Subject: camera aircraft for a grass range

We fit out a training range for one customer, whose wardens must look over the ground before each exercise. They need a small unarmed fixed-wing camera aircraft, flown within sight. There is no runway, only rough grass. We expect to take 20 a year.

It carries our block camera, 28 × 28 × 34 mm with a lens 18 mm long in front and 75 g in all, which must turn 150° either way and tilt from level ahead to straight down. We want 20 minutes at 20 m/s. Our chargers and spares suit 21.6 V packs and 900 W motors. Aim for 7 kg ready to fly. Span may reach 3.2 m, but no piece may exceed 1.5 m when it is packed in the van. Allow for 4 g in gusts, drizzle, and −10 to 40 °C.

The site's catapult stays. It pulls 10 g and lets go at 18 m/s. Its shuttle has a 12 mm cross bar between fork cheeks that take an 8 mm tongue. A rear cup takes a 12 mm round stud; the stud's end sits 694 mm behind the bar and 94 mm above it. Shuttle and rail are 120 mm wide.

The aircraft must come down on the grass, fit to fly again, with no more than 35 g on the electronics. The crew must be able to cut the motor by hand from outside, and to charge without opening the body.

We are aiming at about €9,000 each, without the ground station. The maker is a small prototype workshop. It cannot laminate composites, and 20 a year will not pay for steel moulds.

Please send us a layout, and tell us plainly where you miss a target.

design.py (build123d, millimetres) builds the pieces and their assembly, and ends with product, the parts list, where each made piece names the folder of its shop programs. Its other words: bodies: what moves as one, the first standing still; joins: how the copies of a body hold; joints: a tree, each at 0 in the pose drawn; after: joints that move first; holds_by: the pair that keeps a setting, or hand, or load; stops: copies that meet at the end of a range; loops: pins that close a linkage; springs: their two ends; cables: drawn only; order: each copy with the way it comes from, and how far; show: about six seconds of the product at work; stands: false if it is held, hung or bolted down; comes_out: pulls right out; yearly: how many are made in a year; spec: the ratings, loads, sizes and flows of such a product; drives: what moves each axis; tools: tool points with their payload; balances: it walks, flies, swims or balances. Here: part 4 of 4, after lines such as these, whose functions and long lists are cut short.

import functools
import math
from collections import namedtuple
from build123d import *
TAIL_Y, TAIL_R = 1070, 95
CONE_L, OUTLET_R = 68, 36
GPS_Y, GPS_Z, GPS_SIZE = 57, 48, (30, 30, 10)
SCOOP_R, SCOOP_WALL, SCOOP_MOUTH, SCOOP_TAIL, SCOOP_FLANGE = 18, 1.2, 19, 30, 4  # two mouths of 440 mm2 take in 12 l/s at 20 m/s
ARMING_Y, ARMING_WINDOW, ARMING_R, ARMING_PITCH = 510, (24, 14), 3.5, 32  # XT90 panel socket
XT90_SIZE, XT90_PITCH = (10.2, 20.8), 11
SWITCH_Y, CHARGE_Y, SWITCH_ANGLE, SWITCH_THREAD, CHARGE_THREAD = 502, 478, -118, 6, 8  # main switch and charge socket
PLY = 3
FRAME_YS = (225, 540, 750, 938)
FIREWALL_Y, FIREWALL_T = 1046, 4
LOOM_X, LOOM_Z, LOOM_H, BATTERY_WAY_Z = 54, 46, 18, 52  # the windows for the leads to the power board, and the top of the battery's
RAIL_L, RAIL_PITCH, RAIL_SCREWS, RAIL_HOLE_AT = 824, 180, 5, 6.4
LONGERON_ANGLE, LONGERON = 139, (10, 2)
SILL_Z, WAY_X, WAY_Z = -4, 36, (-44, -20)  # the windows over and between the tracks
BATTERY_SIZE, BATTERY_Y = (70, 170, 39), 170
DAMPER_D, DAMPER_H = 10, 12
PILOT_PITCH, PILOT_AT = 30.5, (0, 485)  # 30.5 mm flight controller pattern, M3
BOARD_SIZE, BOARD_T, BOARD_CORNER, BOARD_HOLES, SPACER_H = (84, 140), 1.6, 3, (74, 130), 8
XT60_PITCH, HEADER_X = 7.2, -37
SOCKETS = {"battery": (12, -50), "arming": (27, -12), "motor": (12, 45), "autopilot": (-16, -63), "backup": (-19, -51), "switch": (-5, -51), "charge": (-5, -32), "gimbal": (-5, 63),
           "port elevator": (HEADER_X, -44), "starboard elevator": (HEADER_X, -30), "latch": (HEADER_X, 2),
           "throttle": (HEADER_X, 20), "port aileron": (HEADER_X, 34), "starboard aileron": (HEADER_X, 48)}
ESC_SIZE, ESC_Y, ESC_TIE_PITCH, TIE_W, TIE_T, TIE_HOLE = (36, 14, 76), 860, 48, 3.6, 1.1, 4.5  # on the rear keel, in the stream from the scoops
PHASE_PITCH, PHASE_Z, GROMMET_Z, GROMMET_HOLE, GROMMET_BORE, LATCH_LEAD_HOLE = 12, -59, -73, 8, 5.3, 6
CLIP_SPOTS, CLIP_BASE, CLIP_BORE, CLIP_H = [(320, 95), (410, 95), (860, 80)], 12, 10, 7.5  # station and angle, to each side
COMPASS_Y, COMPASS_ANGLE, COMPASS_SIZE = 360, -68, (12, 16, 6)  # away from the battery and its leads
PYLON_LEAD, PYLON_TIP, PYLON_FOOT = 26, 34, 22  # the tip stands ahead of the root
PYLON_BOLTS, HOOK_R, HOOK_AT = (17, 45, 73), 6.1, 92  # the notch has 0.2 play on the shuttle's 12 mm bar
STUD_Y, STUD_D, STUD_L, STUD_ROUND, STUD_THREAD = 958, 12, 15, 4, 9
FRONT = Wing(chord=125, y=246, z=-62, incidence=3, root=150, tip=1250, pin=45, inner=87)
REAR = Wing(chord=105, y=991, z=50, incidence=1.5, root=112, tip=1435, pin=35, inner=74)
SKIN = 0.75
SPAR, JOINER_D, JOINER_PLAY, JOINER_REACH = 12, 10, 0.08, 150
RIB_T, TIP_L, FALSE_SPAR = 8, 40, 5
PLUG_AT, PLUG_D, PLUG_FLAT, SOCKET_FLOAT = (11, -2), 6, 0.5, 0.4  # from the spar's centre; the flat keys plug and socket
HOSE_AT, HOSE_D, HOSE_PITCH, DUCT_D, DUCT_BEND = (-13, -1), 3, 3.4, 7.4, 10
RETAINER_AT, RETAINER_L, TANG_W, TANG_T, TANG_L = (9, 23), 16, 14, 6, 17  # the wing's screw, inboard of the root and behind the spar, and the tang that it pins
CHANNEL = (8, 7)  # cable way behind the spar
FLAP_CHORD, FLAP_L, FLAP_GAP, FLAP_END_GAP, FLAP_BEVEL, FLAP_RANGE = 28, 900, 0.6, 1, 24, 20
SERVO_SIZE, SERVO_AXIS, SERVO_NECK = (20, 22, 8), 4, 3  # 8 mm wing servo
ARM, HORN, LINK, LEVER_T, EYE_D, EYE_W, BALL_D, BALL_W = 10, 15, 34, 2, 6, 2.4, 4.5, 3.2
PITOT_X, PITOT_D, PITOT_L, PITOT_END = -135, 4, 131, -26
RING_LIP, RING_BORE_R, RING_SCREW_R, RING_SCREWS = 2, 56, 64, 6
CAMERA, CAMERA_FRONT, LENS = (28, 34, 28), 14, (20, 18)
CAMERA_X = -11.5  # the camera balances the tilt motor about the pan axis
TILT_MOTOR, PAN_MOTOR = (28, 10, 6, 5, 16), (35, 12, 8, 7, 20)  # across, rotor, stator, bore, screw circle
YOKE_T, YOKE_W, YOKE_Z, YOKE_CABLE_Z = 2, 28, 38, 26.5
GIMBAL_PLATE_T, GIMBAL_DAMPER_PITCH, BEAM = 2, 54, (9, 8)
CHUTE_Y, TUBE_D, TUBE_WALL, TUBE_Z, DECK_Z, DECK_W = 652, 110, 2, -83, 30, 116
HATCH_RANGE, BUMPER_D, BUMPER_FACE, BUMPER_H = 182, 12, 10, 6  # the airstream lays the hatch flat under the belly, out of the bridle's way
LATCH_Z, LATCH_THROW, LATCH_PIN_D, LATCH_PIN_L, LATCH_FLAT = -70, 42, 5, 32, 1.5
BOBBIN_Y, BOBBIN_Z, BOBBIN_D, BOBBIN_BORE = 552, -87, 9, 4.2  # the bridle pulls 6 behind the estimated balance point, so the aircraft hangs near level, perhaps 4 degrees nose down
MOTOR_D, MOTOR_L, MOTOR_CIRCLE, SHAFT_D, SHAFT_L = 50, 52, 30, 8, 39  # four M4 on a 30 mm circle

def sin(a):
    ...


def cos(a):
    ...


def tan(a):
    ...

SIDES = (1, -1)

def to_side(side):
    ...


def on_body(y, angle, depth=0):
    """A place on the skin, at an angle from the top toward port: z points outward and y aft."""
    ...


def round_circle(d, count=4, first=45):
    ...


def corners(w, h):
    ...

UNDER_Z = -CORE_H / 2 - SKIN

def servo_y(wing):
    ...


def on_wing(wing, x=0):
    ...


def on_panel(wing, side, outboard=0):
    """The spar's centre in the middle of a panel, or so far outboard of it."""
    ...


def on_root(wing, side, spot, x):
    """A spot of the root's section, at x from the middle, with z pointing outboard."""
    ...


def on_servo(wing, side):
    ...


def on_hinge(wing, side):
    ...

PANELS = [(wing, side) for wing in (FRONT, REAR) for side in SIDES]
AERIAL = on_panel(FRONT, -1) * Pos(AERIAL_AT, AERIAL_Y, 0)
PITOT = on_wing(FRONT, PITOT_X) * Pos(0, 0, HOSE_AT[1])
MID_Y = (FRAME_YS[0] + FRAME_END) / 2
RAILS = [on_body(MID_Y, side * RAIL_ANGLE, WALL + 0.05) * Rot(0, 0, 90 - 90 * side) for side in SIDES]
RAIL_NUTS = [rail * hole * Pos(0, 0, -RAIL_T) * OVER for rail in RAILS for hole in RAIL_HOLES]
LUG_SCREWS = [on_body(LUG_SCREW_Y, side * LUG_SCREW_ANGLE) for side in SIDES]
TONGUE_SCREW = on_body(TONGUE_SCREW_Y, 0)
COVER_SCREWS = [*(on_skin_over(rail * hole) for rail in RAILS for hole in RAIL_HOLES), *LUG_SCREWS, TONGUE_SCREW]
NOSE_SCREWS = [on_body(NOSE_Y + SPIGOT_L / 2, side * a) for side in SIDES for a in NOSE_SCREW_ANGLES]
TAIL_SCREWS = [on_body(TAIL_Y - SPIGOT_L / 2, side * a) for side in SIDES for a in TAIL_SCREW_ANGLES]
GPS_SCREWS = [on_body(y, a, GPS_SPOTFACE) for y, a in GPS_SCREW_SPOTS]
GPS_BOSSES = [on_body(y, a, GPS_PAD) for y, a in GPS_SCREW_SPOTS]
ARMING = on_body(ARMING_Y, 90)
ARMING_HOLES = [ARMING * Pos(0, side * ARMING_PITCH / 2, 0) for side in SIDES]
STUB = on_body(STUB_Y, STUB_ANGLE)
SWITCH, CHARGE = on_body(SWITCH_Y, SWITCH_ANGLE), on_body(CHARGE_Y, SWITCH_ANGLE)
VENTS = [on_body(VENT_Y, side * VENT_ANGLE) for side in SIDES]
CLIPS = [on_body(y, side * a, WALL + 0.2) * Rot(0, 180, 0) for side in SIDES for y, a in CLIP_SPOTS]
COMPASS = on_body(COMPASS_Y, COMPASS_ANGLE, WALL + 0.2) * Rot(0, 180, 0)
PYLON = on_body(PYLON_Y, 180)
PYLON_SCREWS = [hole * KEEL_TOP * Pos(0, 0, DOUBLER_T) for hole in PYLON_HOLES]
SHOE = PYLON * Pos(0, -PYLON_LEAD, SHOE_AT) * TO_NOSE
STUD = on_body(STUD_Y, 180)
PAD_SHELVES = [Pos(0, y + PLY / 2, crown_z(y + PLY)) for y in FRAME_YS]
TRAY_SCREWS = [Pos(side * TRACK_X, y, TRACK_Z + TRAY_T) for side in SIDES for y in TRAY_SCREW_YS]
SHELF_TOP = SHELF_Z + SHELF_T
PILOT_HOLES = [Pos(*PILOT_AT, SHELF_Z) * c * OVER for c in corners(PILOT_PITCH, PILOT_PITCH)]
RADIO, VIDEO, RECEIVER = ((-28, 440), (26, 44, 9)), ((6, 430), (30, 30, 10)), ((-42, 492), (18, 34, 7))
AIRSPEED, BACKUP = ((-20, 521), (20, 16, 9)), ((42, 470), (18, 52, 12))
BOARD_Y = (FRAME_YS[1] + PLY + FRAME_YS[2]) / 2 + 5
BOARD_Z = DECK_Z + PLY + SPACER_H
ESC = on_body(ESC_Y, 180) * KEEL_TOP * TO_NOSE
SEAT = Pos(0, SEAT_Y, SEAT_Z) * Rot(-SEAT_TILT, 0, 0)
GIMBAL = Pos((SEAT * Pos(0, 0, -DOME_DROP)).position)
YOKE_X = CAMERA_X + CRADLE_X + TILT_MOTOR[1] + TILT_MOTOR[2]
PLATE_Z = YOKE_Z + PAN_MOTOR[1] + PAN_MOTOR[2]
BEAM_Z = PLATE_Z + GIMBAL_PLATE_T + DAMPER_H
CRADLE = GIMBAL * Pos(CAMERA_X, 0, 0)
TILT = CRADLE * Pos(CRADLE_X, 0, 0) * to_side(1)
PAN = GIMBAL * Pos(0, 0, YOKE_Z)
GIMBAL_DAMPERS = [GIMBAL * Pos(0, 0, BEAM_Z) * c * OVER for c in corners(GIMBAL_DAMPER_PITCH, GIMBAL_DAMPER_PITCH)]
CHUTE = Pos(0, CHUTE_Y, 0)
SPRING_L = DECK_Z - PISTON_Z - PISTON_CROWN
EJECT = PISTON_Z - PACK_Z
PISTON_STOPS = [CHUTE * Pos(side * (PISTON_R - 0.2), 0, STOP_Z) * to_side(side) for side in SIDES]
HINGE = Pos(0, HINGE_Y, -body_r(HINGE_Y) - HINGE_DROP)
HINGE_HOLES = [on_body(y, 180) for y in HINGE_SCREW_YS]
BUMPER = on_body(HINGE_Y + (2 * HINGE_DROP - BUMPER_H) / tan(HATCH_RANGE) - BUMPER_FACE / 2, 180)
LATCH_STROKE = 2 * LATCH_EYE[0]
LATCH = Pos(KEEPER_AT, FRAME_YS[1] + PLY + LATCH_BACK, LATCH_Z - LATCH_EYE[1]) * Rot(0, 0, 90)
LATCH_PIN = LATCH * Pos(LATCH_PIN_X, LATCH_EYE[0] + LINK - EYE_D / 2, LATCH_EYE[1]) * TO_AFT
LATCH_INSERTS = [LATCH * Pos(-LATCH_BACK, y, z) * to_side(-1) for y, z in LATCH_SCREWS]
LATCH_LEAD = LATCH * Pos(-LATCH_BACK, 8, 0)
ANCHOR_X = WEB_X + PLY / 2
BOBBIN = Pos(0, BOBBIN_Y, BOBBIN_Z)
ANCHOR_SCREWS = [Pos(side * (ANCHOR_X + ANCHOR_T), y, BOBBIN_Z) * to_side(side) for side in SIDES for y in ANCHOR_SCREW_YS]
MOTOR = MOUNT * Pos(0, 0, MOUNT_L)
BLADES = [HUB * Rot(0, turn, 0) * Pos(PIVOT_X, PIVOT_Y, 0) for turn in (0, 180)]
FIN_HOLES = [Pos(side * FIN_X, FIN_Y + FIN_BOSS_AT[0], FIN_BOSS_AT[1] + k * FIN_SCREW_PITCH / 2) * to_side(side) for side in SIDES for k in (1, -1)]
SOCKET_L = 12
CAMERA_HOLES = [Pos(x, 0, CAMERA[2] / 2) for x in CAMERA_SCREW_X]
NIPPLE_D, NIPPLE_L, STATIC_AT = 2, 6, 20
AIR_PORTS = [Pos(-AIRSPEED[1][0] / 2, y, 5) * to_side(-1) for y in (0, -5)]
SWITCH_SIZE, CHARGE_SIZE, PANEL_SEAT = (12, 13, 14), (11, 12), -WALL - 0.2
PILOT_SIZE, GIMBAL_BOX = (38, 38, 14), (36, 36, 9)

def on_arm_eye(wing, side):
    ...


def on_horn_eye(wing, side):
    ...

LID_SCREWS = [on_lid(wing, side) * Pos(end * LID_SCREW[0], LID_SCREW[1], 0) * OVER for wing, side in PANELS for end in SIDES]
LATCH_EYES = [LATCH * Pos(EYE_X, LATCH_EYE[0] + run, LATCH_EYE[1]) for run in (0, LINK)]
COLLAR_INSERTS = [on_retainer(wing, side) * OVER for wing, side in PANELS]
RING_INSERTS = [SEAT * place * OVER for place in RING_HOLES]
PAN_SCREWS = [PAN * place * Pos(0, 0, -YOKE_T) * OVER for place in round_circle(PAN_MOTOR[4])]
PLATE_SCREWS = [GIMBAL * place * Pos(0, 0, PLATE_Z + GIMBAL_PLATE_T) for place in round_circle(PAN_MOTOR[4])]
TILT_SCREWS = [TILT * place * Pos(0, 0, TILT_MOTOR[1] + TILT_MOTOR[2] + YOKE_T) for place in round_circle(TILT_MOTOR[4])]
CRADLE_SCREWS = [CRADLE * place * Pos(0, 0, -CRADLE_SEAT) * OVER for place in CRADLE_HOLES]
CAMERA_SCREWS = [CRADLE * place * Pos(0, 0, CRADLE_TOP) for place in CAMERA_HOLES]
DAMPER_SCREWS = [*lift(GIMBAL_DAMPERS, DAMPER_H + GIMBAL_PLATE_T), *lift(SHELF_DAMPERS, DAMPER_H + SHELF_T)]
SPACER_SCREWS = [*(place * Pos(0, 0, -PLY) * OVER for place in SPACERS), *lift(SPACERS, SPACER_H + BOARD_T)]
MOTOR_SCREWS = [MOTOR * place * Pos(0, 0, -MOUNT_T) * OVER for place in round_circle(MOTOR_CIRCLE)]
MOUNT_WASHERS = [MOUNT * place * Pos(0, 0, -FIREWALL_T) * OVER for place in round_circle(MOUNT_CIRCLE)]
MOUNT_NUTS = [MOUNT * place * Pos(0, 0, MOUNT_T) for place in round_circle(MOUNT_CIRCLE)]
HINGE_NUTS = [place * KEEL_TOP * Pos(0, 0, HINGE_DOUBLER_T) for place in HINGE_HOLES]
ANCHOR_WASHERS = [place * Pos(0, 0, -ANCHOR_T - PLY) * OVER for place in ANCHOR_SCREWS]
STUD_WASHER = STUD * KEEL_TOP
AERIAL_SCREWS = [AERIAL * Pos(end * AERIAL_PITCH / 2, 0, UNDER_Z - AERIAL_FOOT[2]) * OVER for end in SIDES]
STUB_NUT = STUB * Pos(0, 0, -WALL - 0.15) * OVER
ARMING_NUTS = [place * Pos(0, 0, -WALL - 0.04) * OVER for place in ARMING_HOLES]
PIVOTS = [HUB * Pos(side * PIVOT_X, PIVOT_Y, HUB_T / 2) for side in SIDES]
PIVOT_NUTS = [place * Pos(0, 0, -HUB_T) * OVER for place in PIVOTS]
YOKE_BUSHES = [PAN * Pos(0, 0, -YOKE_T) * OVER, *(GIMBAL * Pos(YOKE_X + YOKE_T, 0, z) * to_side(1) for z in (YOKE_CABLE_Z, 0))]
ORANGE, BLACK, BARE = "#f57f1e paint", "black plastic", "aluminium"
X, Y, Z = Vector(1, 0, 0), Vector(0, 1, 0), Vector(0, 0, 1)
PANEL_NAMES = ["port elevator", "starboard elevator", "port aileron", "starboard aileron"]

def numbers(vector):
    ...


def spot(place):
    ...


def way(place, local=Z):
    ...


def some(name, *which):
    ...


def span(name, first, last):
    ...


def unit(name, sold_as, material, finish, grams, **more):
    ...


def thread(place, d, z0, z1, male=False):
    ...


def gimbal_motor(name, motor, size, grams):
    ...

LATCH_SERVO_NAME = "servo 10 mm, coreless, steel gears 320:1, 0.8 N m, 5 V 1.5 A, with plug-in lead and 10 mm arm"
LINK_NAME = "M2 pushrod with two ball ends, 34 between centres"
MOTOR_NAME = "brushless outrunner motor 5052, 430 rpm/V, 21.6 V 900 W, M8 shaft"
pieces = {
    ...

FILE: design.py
    **unit("Latch servo arm", LATCH_SERVO_NAME, "aluminium", BARE, 1, threads=[thread(Pos(0, 0, -ARM) * to_side(1), 2, 1, -1)]),
    **unit("Pushrod", LINK_NAME, "stainless steel", "#2a7fc0 paint", 1.6), **unit("Link ball", LINK_NAME, "brass", "brass", 0.2),
    **unit("Pitot tube", f"pitot-static probe {PITOT_D} x {PITOT_L}, with two {NIPPLE_D} mm hose nipples", "stainless steel", "stainless steel", 8),
    **unit("Wing plug", "keyed 6 mm plug, three poles and coax, 3 A", "PA6", BLACK, 1),
    **unit("Wing socket", "keyed 6 mm socket, three poles and coax, 3 A", "PA6", BLACK, 1),
    **unit("Motor stator", MOTOR_NAME, "steel", "copper", 175, threads=[thread(p, 4, 0, 7) for p in round_circle(MOTOR_CIRCLE)]),
    **unit("Motor rotor", MOTOR_NAME, "steel", "dark grey paint", 115, threads=[thread(Pos(0, 0, MOTOR_L), SHAFT_D, SHAFT_L, SHAFT_L - 14, male=True)]),
    **unit("Propeller blade", "carbon folding propeller blade 14 x 8, pusher, 8 mm root", "carbon fibre", BLACK, 14),
    **unit("Motor controller", "brushless motor controller with brake and input capacitors, potted, for up to 8 cells, 34 V 80 A", "aluminium", "#20242a paint", 75),
    **unit("Battery", "lithium-ion battery pack 6S3P 21.6 V 7.5 Ah 60 A (75 A for 10 s), with protection and balancing board, fuse and thermistor, XT60 lead", "PVC", "#2456b0 plastic", 936),
    **unit("Backup battery", "lithium-ion battery 7.4 V 0.45 Ah, with protection board and thermistor", "PVC", "#2456b0 plastic", 26),
    **unit("Battery strap", "hook-and-loop strap 20 x 300", "fabric", "black fabric", 5),
    **unit("Cable tie", "cable tie 3.6 x 140", "PA6", BLACK, 0.6),
    **unit("Autopilot", "autopilot with two inertial units and barometer, 30.5 mm mount, 5 V 2.5 W", "aluminium", "#3a3d42 paint", 32, threads=[thread(p, 3, 0, 6) for p in corners(PILOT_PITCH, PILOT_PITCH)]),
    **unit("Telemetry radio", "telemetry radio 868 MHz, 5 V 0.5 W", "ABS", BLACK, 16),
    **unit("Video transmitter", "video transmitter 5.8 GHz, 5 V 2 W", "aluminium", "#b02020 paint", 18),
    **unit("Control receiver", "radio control receiver 2.4 GHz with aerial, 5 V 0.3 W", "ABS", BLACK, 7),
    **unit("Airspeed sensor", "differential pressure sensor with a barometer on its static port, two hose nipples, 5 V 0.02 W", "ABS", "green plastic", 5),
    **unit("GPS receiver", "satellite receiver, 5 V 0.25 W", "ABS", "#d9cfb8 plastic", 20),
    **unit("Compass", "compass module, 5 V 0.01 W", "ABS", BLACK, 2),
    **unit("Gimbal controller", "two-axis gimbal controller, 8 to 26 V in, 15 W", "aluminium", "#3a3d42 paint", 24),
    **unit("Camera", "HD block camera with lens and inertial sensor, 5 V 2 W", "aluminium", "#3a3d42 paint", 75, threads=[thread(p, 2, 0, -4.5) for p in CAMERA_HOLES]),
    **gimbal_motor("Pan", PAN_MOTOR, 2808, 60), **gimbal_motor("Tilt", TILT_MOTOR, 2208, 42),
    **unit("Yoke bush", f"nylon cable bush for a {PAN_MOTOR[3]} mm hole", "PA6", "white plastic", 0.1), **unit("Tilt bush", f"nylon cable bush for a {TILT_MOTOR[3]} mm hole", "PA6", "white plastic", 0.1),
    **unit("Plate bush", f"nylon cable bush for a {PAN_MOTOR[3]} mm hole", "PA6", "white plastic", 0.1),
    **unit("Cradle bush", f"nylon cable bush for a {TILT_MOTOR[3]} mm hole, plain", "PA6", "white plastic", 0.1),
    **unit("Latch bush", f"nylon cable bush for a {LATCH_LEAD_HOLE} mm hole", "PA6", "white plastic", 0.1),
    **unit("Grommet", f"rubber grommet for an {GROMMET_HOLE} mm hole in {PLY} mm sheet", "rubber", "black rubber", 0.3),
    **unit("Cable clip", f"self-adhesive cable clip for a {CLIP_BORE} mm bundle", "PA6", "white plastic", 0.5),
    **unit("Damper", "rubber vibration mount 10 x 12, M3 stud and socket", "rubber", "black rubber", 3,
           threads=[thread(Pos(), 3, 0, -4.5, male=True), thread(Pos(), 3, DAMPER_H, DAMPER_H - 5)]),
    **unit("Board spacer", "hexagon spacer M3 x 8, tapped through", "brass", "brass", 1.2, threads=[thread(Pos(), 3, 0, SPACER_H)]),
    **unit("Arming socket", "XT90 panel socket, 90 A", "PA6", ORANGE, 13),
    **unit("Arming plug", "XT90-S arming plug with link and pre-charge resistor, 90 A", "PA6", "white plastic", 11),
    **unit("Main switch", "sealed double-pole toggle switch with locking lever, 28 V 6 A, M6 bush", "PA6", "stainless steel", 7, threads=[thread(Pos(), SWITCH_THREAD, 5, PANEL_SEAT, male=True)]),
    **unit("Charge socket", "sealed two-pole charge socket, keyed, 30 V 4 A, M8 bush", "brass", BLACK, 5, threads=[thread(Pos(), CHARGE_THREAD, 7, PANEL_SEAT, male=True)]),
    **unit("Blade antenna", "blade antenna 868 MHz, two-hole foot, MMCX plug", "ABS", ORANGE, 24),
    **unit("Video antenna", "stub antenna 5.8 GHz, panel mounting", "ABS", ORANGE, 9, threads=[thread(Pos(), 6, 0, -8, male=True)]),
    **unit("Parachute", "annular parachute 2.15 m, light ripstop nylon, 8 kg at 4.1 m/s, packed in its bag", "fabric", "#c0281e fabric", 240),
}
pieces["Horn"]["threads"] = [thread(Pos(0, -HORN, 0), 2, 0, LEVER_T)]
pieces["Launch stud"]["threads"] = [thread(Pos(), 4, 0, STUD_THREAD)]


def put(names, direction, travel=30, **more):
    return {"put": [names] if isinstance(names, str) else names, "from": numbers(direction), "travel": round(travel), **more}


def steer(names, *moves):
    return {"put": [names] if isinstance(names, str) else names, "path": [numbers(move) for move in moves]}


def fit(name, places, first=1, travel=12):
    """Screws, nuts, washers and inserts, each along its own axis."""
    return [put(f"{name}-{first + k}", way(place), travel) for k, place in enumerate(places)]


def from_top(name, place, rise):
    """In through the top opening, and sideways onto the inside of a shell."""
    return steer(name, Vector(way(place)) * 20, Z * rise, X * math.copysign(60, -place.position.X), Z * 120)


def start(*names):
    return {"put": list(names)}


def group(name, *steps):
    return {"group": name, "steps": list(steps)}


def glue(name, *others):
    return [[name, other, "glue"] for other in others]


def pressed(name, first, hosts):
    return [[f"{name}-{first + k}", host, "press"] for k, host in enumerate(hosts)]


def panel(k):
    """The joins, the order and the linkage of one wing panel."""
    wing, side = PANELS[k]
    which, hand, n, m = "Front" if wing is FRONT else "Rear", "port" if side > 0 else "starboard", k + 1, k % 2 + 1
    spar, nose, false = (f"{which} {name}-{m}" for name in ("spar", "nose core", "false spar"))
    cores, edges = some(f"{which} aft core", 2 * m - 1, 2 * m), some(f"{which} trailing edge", 2 * m - 1, 2 * m)
    skin = f"Front {hand} skin-1" if wing is FRONT else f"Rear skin-{m}"
    frame, collar, rib, tip = (f"{which} {hand} {name}-1" for name in ("servo frame", "collar", "root rib", "tip"))
    name, balls = PANEL_NAMES[k], some("Link ball", n, n + 5)
    surface, strip, horn = f"Control surface-{n}", f"Hinge strip-{n}", f"Horn-{n}"
    out, aft, up = X * side, Vector(way(on_wing(wing), Y)), Vector(way(on_wing(wing)))
    joins = [*glue(skin, spar, nose, *cores, frame, false, rib, tip, strip), *glue(spar, rib, tip, nose, *cores, frame), *glue(false, rib, tip, frame, *cores, *edges), *glue(surface, horn, strip),
             *glue(rib, f"Wing plug-{n}", f"Incidence pin-{n}"), *glue(collar, f"{hand.title()} shell-1", f"{which} sleeve-1"), *pressed("Collar insert", n, [collar]),
             # bedded in silicone, which peels off; the socket's cures with the wing plugged on, and lets it float
             *glue(frame, f"Servo-{n}"), *glue(collar, f"Wing socket-{n}")]
    aerial = (wing, side) == (FRONT, -1)
    steps = [group(f"{name} surface", start(surface), put(horn, -up, 10)),
             group(f"{name} rib", start(rib), put(f"Incidence pin-{n}", -out, 10), put(f"Wing plug-{n}", -out, 10)),
             group(f"{name} panel", start(spar), put(f"@{name} rib", -out), put(tip, out), put(nose, -aft, 40), *[put("Antenna seat-1", aft)] * aerial,
                   put(frame, aft), put(cores[0], aft, 60), put(cores[1], aft, 60), put(false, aft), put(skin, -aft, wing.chord),
                   put(edges, aft), put(f"@{name} surface", aft), put(strip, up),
                   put([f"Servo-{n}", f"Servo arm-{n}"], -up), put(f"Servo cover-{n}", -up), *fit("Servo cover screw", LID_SCREWS[2 * k:2 * k + 2], 2 * k + 1),
                   put([f"Pushrod-{n}", *balls], out, 8), put(f"Arm screw-{n}", out, 8), put(f"Horn screw-{n}", out, 8),
                   *[put("Blade antenna-1", -up), *fit("Antenna screw", AERIAL_SCREWS)] * aerial),
             put(f"@{name} panel", out, JOINER_REACH + 10), put(f"Wing screw-{n}", up, RETAINER_L + 4)]
    bodies = {name: [surface, horn, f"Horn screw-{n}", balls[1]], f"{name} arm": [f"Servo arm-{n}", f"Arm screw-{n}", balls[0]], f"{name} rod": [f"Pushrod-{n}"]}
    joints = [{"name": name, "type": "hinge", "on": "airframe", "moves": name, "at": spot(on_hinge(wing, side)), "axis": [1, 0, 0], "range": [-FLAP_RANGE, FLAP_RANGE], "flexes": strip},
              {"name": f"{name} servo", "type": "hinge", "on": "airframe", "moves": f"{name} arm", "at": spot(on_servo(wing, side)), "axis": [1, 0, 0]},
              {"name": f"{name} rod", "type": "hinge", "on": f"{name} arm", "moves": f"{name} rod", "at": spot(on_arm_eye(wing, side)), "axis": [1, 0, 0]}]
    loop = {"between": [f"{name} rod", name], "at": spot(on_horn_eye(wing, side)), "axis": [1, 0, 0]}
    drive = {"joint": name, "by": [f"Servo-{n}", f"Servo arm-{n}"], "rated": 0.2 * HORN / ARM, "peak": 0.5 * HORN / ARM, "speed": round(400 * ARM / HORN)}
    return dict(joins=joins, steps=steps, bodies=bodies, joints=joints, loop=loop, drive=drive)


WINGS = [panel(k) for k in range(4)]
SHELLS = ["Port shell-1", "Starboard shell-1"]
FRAMES = ["Nose bulkhead-1", "Latch bulkhead-1", "Hinge bulkhead-1", "Saddle bulkhead-1", "Firewall-1"]
PAD_NAMES = [*span("Landing pad", 1, 3), "Rear landing pad-1"]
BOXES = ["Telemetry radio-1", "Video transmitter-1", "Control receiver-1", "Airspeed sensor-1", "Backup battery-1"]
SEAT_OUT = -Vector(way(SEAT))
LATCH_LINK = ["Pushrod-5", *some("Link ball", 5, 10)]

# Glue is epoxy, except where a comment says otherwise. Shells and skins grow 0.36% against their frames in 40 K, so all glue on ABS is
# an elastic two-part polyurethane (shear modulus 2 MPa, on primer), in which the peak at a seam's end stays under 2 MPa.
# Liquid thread locker would craze ABS and PC: screws that pass them, or lie beside them, have a dry nylon patch, and panel nuts a dab of neutral silicone
# The other screws that end in metal without a lock nut, and the spinner, go in with medium thread locker, which is not listed
joins = [
    *(join for k, shell in enumerate(SHELLS) for join in glue(shell, *FRAMES, "Front keel-1", "Rear keel-1", f"Longeron-{k + 1}", f"Cover rail-{k + 1}", f"Air scoop-{k + 1}", "Hatch bumper-1")),
    *(join for frame in FRAMES[:2] for join in glue(frame, *some("Keel plate", 1, 2), *some("Keel web", 1, 2), *some("Tray track", 1, 2))), *glue("Front keel-1", *some("Keel web", 1, 2)),
    *glue("Front keel-1", *FRAMES[:2]), *glue("Rear keel-1", *FRAMES[2:]),
    *(join for frame in FRAMES[3:] for join in glue(frame, *some("Saddle plate", 1, 2))),
    *glue("Front sleeve-1", *some("Keel plate", 1, 2)), *glue("Rear sleeve-1", *some("Saddle plate", 1, 2)), *glue("Front sleeve-1", "Front joiner-1"), *glue("Rear sleeve-1", "Rear joiner-1"),
    *(join for k, pad in enumerate(PAD_NAMES) for join in glue(f"Pad shelf-{k + 1}", FRAMES[k], pad)), *glue("Cover lug-1", PAD_NAMES[3]),
    *glue("Anchor plate-1", "Keel web-1"), *glue("Anchor plate-2", "Keel web-2"),
    *glue("Parachute deck-1", *FRAMES[1:3], "Spring seat-1", "Parachute tube-1"),
    *glue("Pitot tube-1", "Pitot fairing-1"), *glue("Pitot fairing-1", "Front starboard collar-1"),  # the fairing sits in silicone, and pulls out with probe and hoses
    *glue("Antenna seat-1", "Front spar-2", "Front starboard skin-1"), *glue("Inlet filter-1", "Nose cap-1"), *glue("Latch bush-1", FRAMES[1]),
    # double-sided foam tape
    *glue("Avionics tray-1", *BOXES), *glue("GPS receiver-1", "GPS bracket-1"), *glue("Gimbal controller-1", "Nose cap-1"),
    *glue(SHELLS[0], *span("Cable clip", 1, 3)), *glue(SHELLS[1], *span("Cable clip", 4, 6), "Compass-1"),
    # a drop of cyanoacrylate
    *glue("Gimbal yoke-1", *some("Yoke bush", 1, 2), "Tilt bush-1"), *glue("Camera cradle-1", "Cradle bush-1"), *glue("Gimbal plate-1", "Plate bush-1"),
    # clinch nuts
    *pressed("Rail nut", 1, ["Cover rail-1"] * RAIL_SCREWS + ["Cover rail-2"] * RAIL_SCREWS), *pressed("Track nut", 1, ["Tray track-1"] * 4 + ["Tray track-2"] * 4),
    # knurled inserts, melted in with a hot tip
    *pressed("Shell insert", 1, ["Nose cap-1"] * 4 + ["Tail cone-1"] * 4 + ["Cover lug-1"] * 2 + ["Nose cap-1"]), *pressed("GPS insert", 1, ["GPS bracket-1"] * 4),
    *pressed("Dome insert", 1, ["Nose cap-1"] * RING_SCREWS), *pressed("Gimbal insert", 1, ["Nose cap-1"] * 4), *pressed("Fin insert", 1, ["Tail cone-1"] * 4),
    *pressed("Latch insert", 1, ["Latch body-1"] * 2), *pressed("Piston insert", 1, ["Piston-1"] * 2),
    ["Arming plug-1", "Arming socket-1", "press"],  # its sprung contacts hold it, and it is pulled by hand
    *glue("Battery tray-1", *some("Battery strap", 1, 2)),  # contact adhesive keeps the straps on the tray while the battery is changed
    *([strap, "Battery-1", "tie"] for strap in some("Battery strap", 1, 2)),  # closed by hook and loop
    *([tie, held, "tie"] for tie in some("Cable tie", 1, 2) for held in ("Motor controller-1", "Rear keel-1")),
    *(join for wing in WINGS for join in wing["joins"]),
]

order = [
    # the frame, bonded in a jig
    group("latch", start("Latch body-1"), *fit("Latch insert", LATCH_INSERTS), put(["Latch servo-1", "Latch servo arm-1"], -Y, 40), put("Latch pin-1", -X, 45),
          put(LATCH_LINK, Y, 8), put("Arm screw-5", Y, 8), put("Horn screw-5", Y, 8)),
    group("piston", start("Piston-1"), *fit("Piston insert", PISTON_STOPS)),
    group("ejector", start("Parachute deck-1"), put("Spring seat-1", -Z), put(span("Board spacer", 1, 4), Z), *fit("Spacer screw", SPACER_SCREWS[:4]), put("Parachute tube-1", -Z),
          put("Eject spring-1", -Z, 120), put("@piston", -Z, 120), *fit("Piston screw", PISTON_STOPS)),
    *(group(f"web {k + 1}", start(f"Keel web-{k + 1}"), put(f"Anchor plate-{k + 1}", X * side), *fit("Anchor screw", ANCHOR_SCREWS[2 * k:2 * k + 2], 2 * k + 1),
            *fit("Large washer", ANCHOR_WASHERS[2 * k:2 * k + 2], 2 * k + 5), *fit("Anchor nut", ANCHOR_WASHERS[2 * k:2 * k + 2], 2 * k + 1)) for k, side in enumerate(SIDES)),
    *(group(f"track {k + 1}", start(f"Tray track-{k + 1}"), put(span("Track nut", 4 * k + 1, 4 * k + 4), -Z, 12)) for k in range(2)),
    *(group(f"rail {k + 1}", start(f"Cover rail-{k + 1}"), *fit("Rail nut", RAIL_NUTS[k * RAIL_SCREWS:(k + 1) * RAIL_SCREWS], k * RAIL_SCREWS + 1)) for k in range(2)),
    group("lug", start("Cover lug-1"), *fit("Shell insert", LUG_SCREWS, 9)),
    start(FRAMES[0]), put(some("Keel plate", 1, 2), Y), put("@web 1", Y), put("@web 2", Y), put("@track 1", Z, 18), put("@track 2", Z, 18), put(FRAMES[1], Y), put("Front sleeve-1", X, 190),
    put("Bridle bobbin-1", Y), put("Bobbin screw-1", X, 50), put("Anchor nut-5", -X, 12), put("Latch bush-1", -Y, 8),
    put("@latch", Y), *fit("Latch screw", LATCH_INSERTS), put("@ejector", Y), put(FRAMES[2], Y),
    put("Front keel-1", -Z), put("Rear keel-1", -Z), put(FRAMES[3], Z), put(span("Grommet", 1, 3), Y, 10),
    put(some("Saddle plate", 1, 2), Y), put(FRAMES[4], Y), put("Rear sleeve-1", X, 160),
    put("Motor controller-1", Z), {"put": some("Cable tie", 1, 2), "in_place": "tied"}, put(span("Pad shelf", 1, 4), Z), put(PAD_NAMES, Z), put("@lug", Z),
    *(put(f"Longeron-{k + 1}", way(on_body(MID_Y, side * LONGERON_ANGLE))) for k, side in enumerate(SIDES)), *(put(f"@rail {k + 1}", way(rail)) for k, rail in enumerate(RAILS)),
    # shells and collars
    put(SHELLS[0], X, 130), put(SHELLS[1], -X, 130),
    *(from_top(f"Cable clip-{k + 1}", place, 30) for k, place in enumerate(CLIPS)), from_top("Compass-1", COMPASS, 5),
    *(step for k, (wing, side) in enumerate(PANELS) for step in (
        put(f"{'Front' if wing is FRONT else 'Rear'} {'port' if side > 0 else 'starboard'} collar-1", X * side, 70), put(f"Wing socket-{k + 1}", X * side))),
    *fit("Collar insert", COLLAR_INSERTS), *fit("Air scoop", VENTS, travel=20),
    group("probe", start("Pitot fairing-1"), put("Pitot tube-1", way(PITOT, Y), PITOT_L)), put("@probe", way(PITOT, -Y)),  # its hoses go on at the bench
    put("Launch pylon-1", -Z), put("Pylon doubler-1", Z), *fit("Pylon screw", PYLON_SCREWS, travel=30), put("Launch shoe-1", way(SHOE)), put("Shoe screw-1", way(SHOE), 35),
    put("Launch stud-1", way(STUD)), *fit("Large washer", [STUD_WASHER], 9), *fit("Stud screw", [STUD_WASHER], travel=25),
    *(steer(name, Vector(way(place)) * -18, Z * 75, X * 50, Z * 120) for name, place in (("Main switch-1", SWITCH), ("Charge socket-1", CHARGE))),
    put("Switch nut-1", way(SWITCH)), put("Charge nut-1", way(CHARGE)),
    put("Video antenna-1", way(STUB)), steer("Antenna nut-1", Vector(way(STUB_NUT)) * 27, Z * 210), put("Arming socket-1", way(ARMING)), *fit("Socket screw", ARMING_HOLES),
    *(from_top(f"Socket nut-{k + 1}", place, 30) for k, place in enumerate(ARMING_NUTS)),
    # parachute
    put("Parachute-1", -Z, 100), put("Hatch hinge-1", -Z), *fit("Hinge screw", HINGE_HOLES, travel=25),
    *(steer(name, Vector(way(HINGE_NUTS[0])) * 12, Y * 15, Z * 200) for name in ("Hinge doubler-1", "Hinge nut-2", "Hinge nut-1")),
    # the servo draws the pin back while the hatch goes on
    put("Hatch-1", -Z, 60, aside=dict.fromkeys(["Latch pin-1", "Horn screw-5", "Link ball-10", "Pushrod-5"], [LATCH_STROKE, 0, 0])), put("Hinge bolt-1", X, 50), put("Hinge nut-3", -X),
    put("Hatch bumper-1", way(BUMPER)),
    # motor and tail
    group("motor", start("Motor mount-1"), put(["Motor stator-1", "Motor rotor-1"], Y), *fit("Motor screw", MOTOR_SCREWS, travel=60)),
    put("@motor", Y), *fit("Mount washer", MOUNT_WASHERS), *fit("Mount screw", MOUNT_WASHERS, travel=20),
    *(steer(f"Mount nut-{k + 1}", Y * 25, Vector(way(place, X)) * 90) for k, place in enumerate(MOUNT_NUTS)),
    group("tail", start("Tail cone-1"), *fit("Shell insert", TAIL_SCREWS, 5), *fit("Fin insert", FIN_HOLES)),
    put("@tail", Y, 150), *fit("Shell screw", TAIL_SCREWS, 5), put("Fin-1", X), put("Fin-2", -X), *fit("Large washer", FIN_HOLES), *fit("Fin screw", FIN_HOLES, travel=15),
    # wings
    put("Front joiner-1", X, 460), put("Rear joiner-1", X, 390), *(step for wing in WINGS for step in wing["steps"]),
    # battery and avionics
    group("battery", start("Battery tray-1"), put("Battery-1", Z), {"put": some("Battery strap", 1, 2), "in_place": "wound"}),
    steer("@battery", Z * 4, Y * 165, Z * 130), put(span("Tray washer", 1, 4), Z), *fit("Tray screw", TRAY_SCREWS),
    group("avionics", start("Avionics tray-1"), put("Autopilot-1", Z), *fit("Autopilot screw", PILOT_HOLES), put(BOXES, Z)),
    put(span("Damper", 5, 8), Z), put("@avionics", Z, 160), *fit("Damper screw", DAMPER_SCREWS[4:], 5),
    put("Power board-1", Z, 80), *fit("Board screw", SPACER_SCREWS[4:]),
    # nose
    group("camera", start("Tilt stator-1", "Tilt rotor-1"), put("Camera cradle-1", -X), put("Cradle bush-1", -X, 8),
          *fit("Gimbal screw", CRADLE_SCREWS, 13), put("Camera-1", -Z), *fit("Camera screw", CAMERA_SCREWS)),
    group("gimbal", start("Pan stator-1", "Pan rotor-1"), put("Gimbal plate-1", Z), put("Plate bush-1", Z, 8),
          *fit("Gimbal screw", PLATE_SCREWS), put("Gimbal yoke-1", -Z), *fit("Gimbal screw", PAN_SCREWS, 5),
          *fit("Yoke bush", YOKE_BUSHES[:2]), *fit("Tilt bush", YOKE_BUSHES[2:]), put("@camera", -X), *fit("Gimbal screw", TILT_SCREWS, 9)),
    group("GPS", start("GPS bracket-1"), *fit("GPS insert", GPS_BOSSES), put("GPS receiver-1", Z, 50)),
    group("nose", start("Nose cap-1"), *fit("Shell insert", NOSE_SCREWS), *fit("Shell insert", [TONGUE_SCREW], 11), *fit("Dome insert", RING_INSERTS), *fit("Gimbal insert", GIMBAL_DAMPERS), put("Inlet filter-1", Y),
          steer("@GPS", (Y - Z) * 12, Y * 200), *fit("GPS screw", GPS_SCREWS), steer("Gimbal controller-1", Z * 5, Y * 140), put(span("Damper", 1, 4), -Z),
          put("@gimbal", -Z, 110), *fit("Damper screw", DAMPER_SCREWS[:4]), put("Dome gasket-1", SEAT_OUT, 70), put("Dome-1", SEAT_OUT, 70), put("Dome ring-1", SEAT_OUT, 70),
          *fit("Dome screw", RING_INSERTS)),
    put("@nose", -Y, 180), *fit("Shell screw", NOSE_SCREWS), put("Top cover-1", Z, 50), *fit("Cover screw", COVER_SCREWS),
    # propeller and arming plug last
    group("propeller", start("Propeller hub-1"), put("Propeller blade-1", X), put("Propeller blade-2", -X), *fit("Blade bolt", PIVOTS, travel=25), *fit("Blade nut", PIVOT_NUTS)),
    put("@propeller", Y, 50), put("Spinner-1", Y, 170), put("Arming plug-1", way(ARMING)),
]

RED, DARK, YELLOW, COAX = "red rubber", "black rubber", "yellow rubber", "#b08d57 rubber"
HEAVY_D, CORE_D, CORD_D = 5.2, 1, 2.5  # 10 AWG silicone for the motor's current; thin cores for the rest; the bridle


def lead(d, finish, *corners, shift=0):
    """A cable along straight runs with round bends. A body's name among the corners hands the rest of the run to that body."""
    body, points = "airframe", []
    for corner in corners:
        if isinstance(corner, str):
            body = corner
        else:
            points.append((body, corner.position if isinstance(corner, Location) else Vector(corner)))
    runs = [(b - a).normalized() for (_, a), (_, b) in zip(points, points[1:])]
    aside = runs[0].cross(Vector(1, 2, 3)).normalized() * shift
    through = [(body, point + aside, runs[0]) for body, point in points[:1]]
    for (body, corner), before, after in zip(points[1:], runs, runs[1:]):
        turn = before.get_angle(after)
        back = (3.3 * d + abs(shift)) * tan(turn / 2)
        if back > 0.05:
            through.append((body, corner - before * back + aside, before))
            aside = aside.rotate(Axis((0, 0, 0), before.cross(after)), turn)
        through.append((body, corner + after * back + aside, after))
    through.append((points[-1][0], points[-1][1] + aside, runs[-1]))
    return {"d": d, "finish": finish, "through": [[body, spot(Pos(point)), numbers(heading)] for body, point, heading in through]}


def cores(count, *corners):
    """Minus, plus and signal, side by side."""
    return [lead(CORE_D, colour, *corners, shift=CORE_D * (k - (count - 1) / 2)) for k, colour in enumerate((DARK, RED, YELLOW)[:count])]


def to_board(socket, x, z, shift=(0, 0), aft=False):
    """Through the window of the bulkhead ahead of the board, or of the one behind it, up over the board's parts and down into a socket."""
    px, py = SOCKETS[socket][0] + shift[0], BOARD_Y + SOCKETS[socket][1] + shift[1]
    y, on = (FRAME_YS[2] + PLY, -1) if aft else (FRAME_YS[1], 1)
    return [(x, y - 8 * on, LOOM_Z), (x, y + 10 * on, LOOM_Z), (x, y + 31 * on, z), (px, py, z), (px, py, BOARD_Z + BOARD_T)]


def off_controller(x, end, reach):
    """Out of the motor controller's front end (1) or rear end (-1)."""
    return [ESC * Pos(x, 5, end * (ESC_SIZE[2] / 2 + run)) for run in (0, reach)]


def to_controller(socket, x, z, shift=(0, 0)):
    """From the motor controller to the board."""
    return [*off_controller(x, 1, 20), (x, FRAME_YS[2] + 35, LOOM_Z), *to_board(socket, x, z, shift, aft=True)[1:]]


def from_panel(place, depth, socket, x, z, shift=0):
    """From the back of the main switch or the charge socket, up beside the avionics tray to the board."""
    back = place * Pos(0, shift, PANEL_SEAT - depth)
    y = back.position.Y
    return cores(2, back, back * Pos(0, 0, -14), (-68, y, LOOM_Z + 4), *to_board(socket, x, z, (-shift / 2, 0)))


def to_pilot(side, k, z, reach=26, shift=0):
    """Down beside the autopilot and into one of its six sockets."""
    y, low = PILOT_AT[1] + 9 * k + shift, SHELF_TOP + 9.75
    return [(side * reach, y, z), (side * reach, y, low), (side * 15, y, low)]


def off_box(box, z, shift=(0, 0)):
    """Up from the top of a box on the avionics tray."""
    (x, y), size = box
    return [(x + shift[0], y + shift[1], height) for height in (SHELF_TOP + size[2], z)]


def root_way(wing, side, x, shift=0):
    """From a wing socket through its collar into the body."""
    return [on_root(wing, side, (PLUG_AT[0], PLUG_AT[1] + shift), reach) for reach in (wing.root - SOCKET_L, x)]


def servo_lead(wing, side):
    here, z = on_panel(wing, side), PLUG_AT[1]
    if wing is FRONT:
        first = [here * Pos(-side * 18, y, z) for y in (servo_y(wing) - SERVO_AXIS, PLUG_AT[0] + 1)]
    else:
        first = [here * Pos(-side * (SERVO_NECK + SERVO_SIZE[0]), PLUG_AT[0] + 1, z)]
    return cores(3, *first, on_root(wing, side, (PLUG_AT[0] + 1, z), wing.root + RIB_T))


def on_gimbal(*points):
    return [point if isinstance(point, str) else GIMBAL * Pos(point) for point in points]


def clipped(side, angle, rear=False):
    """Along one side through its clips, at an angle round their bore."""
    clips = [clip * Pos(3.2 * cos(angle), 0, CLIP_H + 3.2 * sin(angle)) for clip in CLIPS if clip.position.X * side > 0 and (clip.position.Y > CHUTE_Y) == rear]
    return [clips[0] * Pos(0, -14, 0), clips[-1] * Pos(0, 14, 0)]


def from_gimbal(x, angle):
    """From the gimbal's controller, under the battery's tray and through the port clips."""
    z = sum(WAY_Z) / 2 + x
    return [*on_gimbal((x, CONTROLLER_END, CONTROLLER_Z + 4.5), (x, CONTROLLER_END + 22, CONTROLLER_Z + 4.5)), (x + 8, 205, z), (x + 8, 245, z), (80, 280, z + 6), *clipped(1, angle)]


def hose(k):
    """Total (0) or static (1) pressure: silicone hose of 1.5 bore, pushed onto a nipple at each end."""
    z, port = HOSE_PITCH * (0.5 - k), Pos(*AIRSPEED[0], SHELF_TOP) * AIR_PORTS[k]
    return lead(HOSE_D, "clear", PITOT * Pos(0, PITOT_END - NIPPLE_L, z), *(on_root(FRONT, -1, (HOSE_AT[0], HOSE_AT[1] + z), x) for x in (-PITOT_X, 74 - 4 * k)),
                (4 * k - 76, 244, -30), *clipped(-1, 280 - 65 * k), port * Pos(0, 0, 50 - 4 * k), port)


def bridle(side):
    """One leg: a spliced eye round the bobbin, and on past the keeper into the bag, where its length is stowed."""
    r, x, z = (BOBBIN_D + CORD_D) / 2, side * (ANCHOR_X - CORD_D), TUBE_Z - CORD_D
    leg = lead(CORD_D, "white fabric", (x, BOBBIN_Y, BOBBIN_Z - r), (x, BOBBIN_Y + 12, BOBBIN_Z - r), (x, CHUTE_Y - 66, z), (x, CHUTE_Y - 48, z))
    leg["through"][:0] = [["airframe", spot(BOBBIN * Pos(x, r * cos(a), r * sin(a))), numbers((0, -sin(a), cos(a)))] for a in range(-45, 270, 45)]
    return leg


POLES = [(RED, XT60_PITCH / 2), (DARK, -XT60_PITCH / 2)]
BATTERY_END, OVER_BOARD, OVER_BOXES = BATTERY_Y + BATTERY_SIZE[1] / 2, 64, SHELF_TOP + 22
CONTROLLER_Z, CONTROLLER_END = BEAM_Z + BEAM[1], GIMBAL_BOX[1] / 2
COAX_Z = CHANNEL[1] - SPAR / 2 - 0.8

# Rails
#   21.6 V, 42 A, 59 A for 10 s   Battery (own fuse) -> Power board -> Arming plug (pulled, it cuts the motor) -> shunt -> Motor controller (80 A, brakes the propeller) -> three phases
#   21.6 V, 3 A    5 A fuse -> Main switch, first pole -> both converters, and by a 2 A fuse the Gimbal controller, which drives the pan and tilt motors, reads their encoders and feeds the Camera
#   7.4 V, 2.3 A   Backup battery -> 3 A fuse -> Main switch, second pole -> diode -> avionics converter only, so that the Autopilot can still release the parachute
#   5 V, 4 A       servo converter (5 A) -> a 1.5 A fuse for each of the four wing servos
#   5 V, 2.6 A     avionics converter (5 A) -> by a 2 A fuse the Latch servo; Autopilot -> GPS receiver, Compass, Airspeed sensor, Telemetry radio, Control receiver, Video transmitter
#   8.2 V, 70 mA   Main switch, first pole -> regulator -> diode -> Backup battery, which is so kept full
#   25.2 V, 3 A    Charge socket -> diode and 4 A fuse -> Battery, with the Main switch off and the cover on
# The Autopilot's pulses reach the servos and the Motor controller over the Power board, which returns the current and both batteries' voltages on the same loom.
cables = [
    # power
    *(lead(HEAVY_D, colour, (SOCKETS["battery"][0] + x, BATTERY_END, 28), (SOCKETS["battery"][0] + x, 340, 28),
           *((SOCKETS["battery"][0] + x, y, LOOM_Z + 12) for y in (410, 500)), *to_board("battery", SOCKETS["battery"][0] + x, OVER_BOARD, (x, 0))) for colour, x in POLES),
    *(lead(HEAVY_D, RED, ARMING * Pos(0, end * XT90_PITCH / 2, -14), (74, ARMING_Y + end * XT90_PITCH / 2, 0), (lane, ARMING_Y + end * XT90_PITCH / 2, LOOM_Z),
           *to_board("arming", lane, OVER_BOARD + rise, (0, end * XT60_PITCH / 2))[1:]) for lane, rise, end in ((38, 0, -1), (47, 6, 1))),
    *(lead(HEAVY_D, colour, *to_controller("motor", 8 + x, OVER_BOARD, (x, 0))) for colour, x in POLES),
    *(lead(HEAVY_D, colour, *off_controller(x, -1, 8), (x, FRAME_YS[3] - 8, GROMMET_Z), (x, FRAME_YS[3] + 10, GROMMET_Z), (x, FIREWALL_Y - 40, PHASE_Z),
           MOTOR * Pos(x, -PHASE_Z, 3.5), MOTOR * Pos(x, math.sqrt((MOTOR_D / 2 - 1) ** 2 - x**2), 3.5)) for colour, x in ((RED, -PHASE_PITCH), (YELLOW, 0), (DARK, PHASE_PITCH))),
    *cores(2, *off_box(BACKUP, OVER_BOXES + 13, (0, 18)), (-12, 512, OVER_BOXES + 7), *to_board("backup", -12, 60)),
    *cores(2, *from_gimbal(4, 15), (70, 440, 50), (3, 470, 51), *to_board("gimbal", 3, 59)),
    *from_panel(SWITCH, SWITCH_SIZE[2], "switch", -28, 66, -3), *from_panel(SWITCH, SWITCH_SIZE[2], "switch", -32, 64, 3), *from_panel(CHARGE, CHARGE_SIZE[1], "charge", -3, 69),
    # servos and throttle
    *(core for wing, side in PANELS for core in servo_lead(wing, side)),
    *cores(3, *root_way(FRONT, 1, 74), (88, 290, -30), *clipped(1, 195), (72, 450, 42), (-36, 470, 55), (-36, 512, 55), *to_board("port elevator", -36, 56)),
    *cores(3, *root_way(FRONT, -1, 74, 0.8), (-88, 290, -30), *clipped(-1, 0), (-66, 466, 36), *to_board("starboard elevator", -42, 60)),
    *cores(3, *root_way(REAR, 1, 55), (55, 1002, 15), (66, 915, 12), *clipped(1, 270, rear=True)[::-1], (-34, 800, 44), *to_board("port aileron", -30, 59, aft=True)),
    *cores(3, *root_way(REAR, -1, 55), (-55, 1002, 15), (-66, 915, 12), *clipped(-1, 270, rear=True)[::-1], (-44, 800, 44), *to_board("starboard aileron", -40, 55, aft=True)),
    *cores(3, LATCH_LEAD, LATCH_LEAD * Pos(-16, 0, 0), LATCH_LEAD * Pos(-16, 0, 32), (-68, 527, -30), (-68, 527, 30), *to_board("latch", -48, 64)),
    *cores(2, *to_controller("throttle", -12, 63)),
    # autopilot, sensors and radios
    *cores(2, *to_pilot(-1, 1, 44, 24, -2.2)[::-1], *to_board("autopilot", -17, 55, (3, 0))),
    lead(2.5, "white rubber", *to_pilot(-1, 1, 44, 29, 1.6)[::-1], *to_board("autopilot", -22, 58, (-2, 0))),  # six pulses and three readings
    *cores(3, (-GPS_SIZE[0] / 2, GPS_Y + 11, GPS_Z + 5), (-45, GPS_Y + 11, GPS_Z + 5), (-80, 215, 22), (-84, 245, 16), *clipped(-1, 130), (-70, 455, OVER_BOXES + 8),
           *to_pilot(-1, -1, OVER_BOXES + 8, 29, 1.7)),
    *cores(2, COMPASS * Pos(0, COMPASS_SIZE[1] / 2, 3), COMPASS * Pos(0, 30, 3), *to_pilot(-1, -1, OVER_BOXES + 13, 25, -2)),
    *cores(2, *from_gimbal(0, 285), (72, 456, OVER_BOXES), *to_pilot(1, -1, OVER_BOXES + 4)),
    lead(1.8, COAX, *from_gimbal(-4, 135), (70, 434, OVER_BOXES + 2), *off_box(VIDEO, OVER_BOXES + 2, (-4, -6))[::-1]),
    *cores(3, *off_box(RECEIVER, OVER_BOXES, (0, -7)), *to_pilot(-1, 0, OVER_BOXES)),
    *cores(3, *off_box(RADIO, OVER_BOXES + 8, (6, 14)), (30, 466, OVER_BOXES + 8), *to_pilot(1, 0, OVER_BOXES + 8, 30)),
    *cores(3, *off_box(AIRSPEED, OVER_BOXES, (4, 0)), *to_pilot(1, 1, OVER_BOXES)),
    *cores(2, *off_box(VIDEO, OVER_BOXES - 1, (4, 8)), (10, 458, OVER_BOXES - 1), (10, 458, SHELF_TOP + 5), (10, PILOT_AT[1] - PILOT_SIZE[1] / 2, SHELF_TOP + 5)),
    lead(1.2, COAX, AERIAL * Pos(0, 0, UNDER_Z + SKIN), AERIAL * Pos(0, 0, COAX_Z), AERIAL * Pos(24, 0, COAX_Z), AERIAL * Pos(44, -1, -1.2), on_root(FRONT, -1, (PLUG_AT[0] - 2, -1.2), FRONT.root + RIB_T)),
    lead(1.2, COAX, *root_way(FRONT, -1, 69, -1.2), (-84, 290, -32), *clipped(-1, 60), (-70, 436, OVER_BOXES - 2), *off_box(RADIO, OVER_BOXES - 2, (0, -8))[::-1]),
    lead(1.8, COAX, STUB * Pos(0, 0, -8), STUB * Pos(0, 0, -45), (2, 394, SHELF_TOP + 5), (2, VIDEO[0][1] - VIDEO[1][1] / 2, SHELF_TOP + 5)),
    hose(0), hose(1),
    # gimbal: the leads twist in the motors' hollow shafts
    *cores(3, *on_gimbal((-10, 14.3, PLATE_Z - 3.5), (-10, 40, PLATE_Z - 3.5), (-10, 40, CONTROLLER_Z + 4.5), (-10, CONTROLLER_END, CONTROLLER_Z + 4.5))),

    *cores(3, *on_gimbal("yoke", (YOKE_X - 3, 4, 13.4), (YOKE_X - 7, 4, 30.5), (1.5, 0, 30.5), (1.5, 0, YOKE_Z + 2), "airframe", (1.5, 0, CONTROLLER_Z))),
    *cores(3, *on_gimbal("camera", (CAMERA_X + CAMERA[0] / 2, 0, 0), "yoke", (YOKE_X, 0, 0), (YOKE_X + 10, 0, 0), (YOKE_X + 10, 0, YOKE_CABLE_Z), (-1.5, 0, YOKE_CABLE_Z),
                               (-1.5, 0, YOKE_Z + 2), "airframe", (-1.5, 0, CONTROLLER_Z))),
    # the parachute's bridle, of braided polyethylene
    *(bridle(side) for side in SIDES),
]

SPRING_ENDS = [spot(CHUTE * Pos(0, 0, z)) for z in (DECK_Z, DECK_Z - SPRING_L)]
OPEN_BLADES = {"port blade": 90, "starboard blade": 90}


def surfaces(elevator, aileron):
    return dict(zip(PANEL_NAMES, (elevator, elevator, aileron, -aileron)))


product = {
    "name": "Tandem-wing camera aircraft",
    "yearly": 20,
    "pieces": pieces,
    "bodies": {
        "airframe": [SHELLS[0]],
        "yoke": ["Pan rotor-1", "Gimbal yoke-1", "Tilt stator-1", *some("Yoke bush", 1, 2), "Tilt bush-1", *span("Gimbal screw", 5, 12)],
        "camera": ["Tilt rotor-1", "Camera cradle-1", "Cradle bush-1", "Camera-1", *span("Gimbal screw", 13, 16), *some("Camera screw", 1, 2)],
        "propeller": ["Motor rotor-1", "Propeller hub-1", "Spinner-1", *some("Blade bolt", 1, 2), *some("Blade nut", 1, 2)],
        "port blade": ["Propeller blade-1"], "starboard blade": ["Propeller blade-2"],
        "latch arm": ["Latch servo arm-1", "Arm screw-5", "Link ball-5"], "latch rod": ["Pushrod-5"], "latch pin": ["Latch pin-1", "Horn screw-5", "Link ball-10"],
        "hatch": ["Hatch-1"], "piston": ["Piston-1", *some("Piston insert", 1, 2), *some("Piston screw", 1, 2)], "parachute": ["Parachute-1"],
        **{name: copies for wing in WINGS for name, copies in wing["bodies"].items()},
    },
    "joins": joins,
    "joints": [
        {"name": "pan", "type": "hinge", "on": "airframe", "moves": "yoke", "at": spot(PAN), "axis": [0, 0, 1], "range": [-170, 170]},
        {"name": "tilt", "type": "hinge", "on": "yoke", "moves": "camera", "at": spot(TILT), "axis": [1, 0, 0], "range": [0, 90]},
        {"name": "propeller", "type": "hinge", "on": "airframe", "moves": "propeller", "at": spot(MOTOR), "axis": [0, 1, 0]},
        # spinning throws the blades open, and the airstream folds them
        *({"name": name, "type": "hinge", "on": "propeller", "moves": name, "at": spot(place), "axis": way(place, -Z), "range": [0, 90], "holds_by": "load"} for name, place in zip(OPEN_BLADES, BLADES)),
        {"name": "latch", "type": "hinge", "on": "airframe", "moves": "latch arm", "at": spot(LATCH), "axis": [0, -1, 0], "range": [0, 2 * LATCH_THROW]},
        {"name": "latch rod", "type": "hinge", "on": "latch arm", "moves": "latch rod", "at": spot(LATCH_EYES[0]), "axis": [0, 1, 0]},
        {"name": "latch pin", "type": "slide", "on": "airframe", "moves": "latch pin", "at": spot(LATCH_PIN), "axis": [1, 0, 0]},
        # the latch's pin holds the hatch shut; once it is drawn, the pack and then the airstream swing the hatch onto its bumper
        {"name": "hatch", "type": "hinge", "on": "airframe", "moves": "hatch", "at": spot(HINGE), "axis": [1, 0, 0], "range": [0, HATCH_RANGE],
         "after": {"latch": 2 * LATCH_THROW}, "holds_by": "load"},
        {"name": "ejector", "type": "slide", "on": "airframe", "moves": "piston", "at": spot(CHUTE), "axis": [0, 0, -1], "range": [0, EJECT],
         "after": {"latch": 2 * LATCH_THROW, "hatch": HATCH_RANGE}, "holds_by": ["Parachute-1", "Hatch-1"]},
        # the pack only lies between piston and hatch; it is thrown clear, and opens at the end of its bridle
        {"name": "parachute", "type": "slide", "on": "piston", "moves": "parachute", "at": spot(CHUTE), "axis": [0, 0, -1], "range": [0, 100], "comes_out": True,
         "after": {"latch": 2 * LATCH_THROW, "hatch": HATCH_RANGE}, "holds_by": "load"},
        *(joint for wing in WINGS for joint in wing["joints"]),
    ],
    "loops": [{"between": ["latch rod", "latch pin"], "at": spot(LATCH_EYES[1]), "axis": [0, 1, 0]}, *(wing["loop"] for wing in WINGS)],
    "stops": [
        {"joint": "hatch", "at": HATCH_RANGE, "between": ["Hatch-1", "Hatch bumper-1"]},
        {"joint": "ejector", "at": 0, "between": ["Piston-1", "Parachute deck-1"]}, {"joint": "ejector", "at": EJECT, "between": ["Piston screw-1", "Parachute tube-1"]},
        *({"joint": name, "at": angle, "between": [f"Propeller blade-{k + 1}", "Propeller hub-1"]} for k, name in enumerate(OPEN_BLADES) for angle in (0, 90)),
    ],
    "springs": [{"copy": "Eject spring-1", "from": ["airframe", SPRING_ENDS[0]], "to": ["piston", SPRING_ENDS[1]]}],
    "drives": [
        {"joint": "propeller", "by": ["Motor stator-1", "Motor rotor-1"], "rated": 0.9, "peak": 1.3, "speed": 9000 * 6},
        {"joint": "pan", "by": ["Pan stator-1", "Pan rotor-1"], "rated": 0.05, "peak": 0.1, "speed": 60},
        {"joint": "tilt", "by": ["Tilt stator-1", "Tilt rotor-1"], "rated": 0.05, "peak": 0.08, "speed": 60},
        {"joint": "latch", "by": ["Latch servo-1", "Latch servo arm-1"], "rated": 0.35, "peak": 0.8, "speed": 330},
        *(wing["drive"] for wing in WINGS),
    ],
    "tools": [{"on": "Camera-1", "at": spot(CRADLE * Pos(0, -CAMERA_FRONT - LENS[1], 0)), "payload_kg": 0}],  # the camera is the payload, and is drawn
    "balances": True,  # it flies
    "stands": False,  # it has no undercarriage, and lies on a cradle or on the catapult
    "cables": cables,
    "order": order,
    "show": [
        {"move": {**OPEN_BLADES, "propeller": 360}, "seconds": 0.8},
        {"move": {"propeller": 1440, "pan": 120, "tilt": 45, **surfaces(FLAP_RANGE, FLAP_RANGE)}, "seconds": 1.3, "steady": True},
        {"move": {"propeller": 2520, "pan": -120, "tilt": 90, **surfaces(-FLAP_RANGE, -FLAP_RANGE)}, "seconds": 1.3, "steady": True},
        {"move": {"propeller": 2880, "pan": 0, "tilt": 0, **surfaces(0, 0), **dict.fromkeys(OPEN_BLADES, 0)}, "seconds": 1},
        {"move": {"latch": 2 * LATCH_THROW}, "seconds": 0.4},
        {"move": {"hatch": HATCH_RANGE}, "seconds": 0.6},
        {"move": {"ejector": EJECT, "parachute": 60}, "seconds": 0.6},
    ],
    "spec": {"grams": 7000, "size": [2 * REAR.tip, None, None], "volts": 21.6, "watts": 900,
             # cooling air, from a scoop to the gap round the motor
             "flows": [{"of": "air", "bar": 0, "in": spot(VENTS[0] * Pos(0, 2 - SCOOP_MOUTH, SCOOP_R / 2)), "out": spot(Pos(0, TAIL_Y + CONE_L - 2, (OUTLET_R + MOTOR_D / 2) / 2))}],
             # Each load lasts under a second, and the inertia of all the pieces reacts it.
             # Lift at 4 g, with 62% of the weight in front: 53 N m at a front root, 550 MPa in its joiner.
             "loads": [*({"on": f"{name} spar-{k + 1}", "newtons": newtons, "way": [0, 0, 1], "at": spot(on_wing(wing, side * (wing.root + wing.tip) / 2))}
                         for name, wing, newtons in (("Front", FRONT, 97), ("Rear", REAR, 60)) for k, side in enumerate(SIDES)),
                       # the catapult at 10 g; the stud takes its pitching moment
                       {"on": "Launch pylon-1", "newtons": 780, "way": [0, -1, 0], "at": spot(PYLON * Pos(0, PYLON_TIP - PYLON_LEAD - 2, HOOK_AT))},
                       {"on": "Launch stud-1", "newtons": 260, "way": [0, 0, 1], "at": spot(STUD * Pos(0, 0, STUD_L))},
                       # the canopy opens behind the aircraft at 20 m/s, and swings it round
                       *({"on": "Bridle bobbin-1", "newtons": 600, "way": pull, "at": spot(BOBBIN)} for pull in ([0, 1, 0], [0, 0, -1])),
                       # the landing
                       *({"on": f"Pad shelf-{k + 1}", "newtons": 420, "way": [0, 0, -1], "at": spot(place * Pos(0, 0, PLY))} for k, place in enumerate(PAD_SHELVES))]},
}
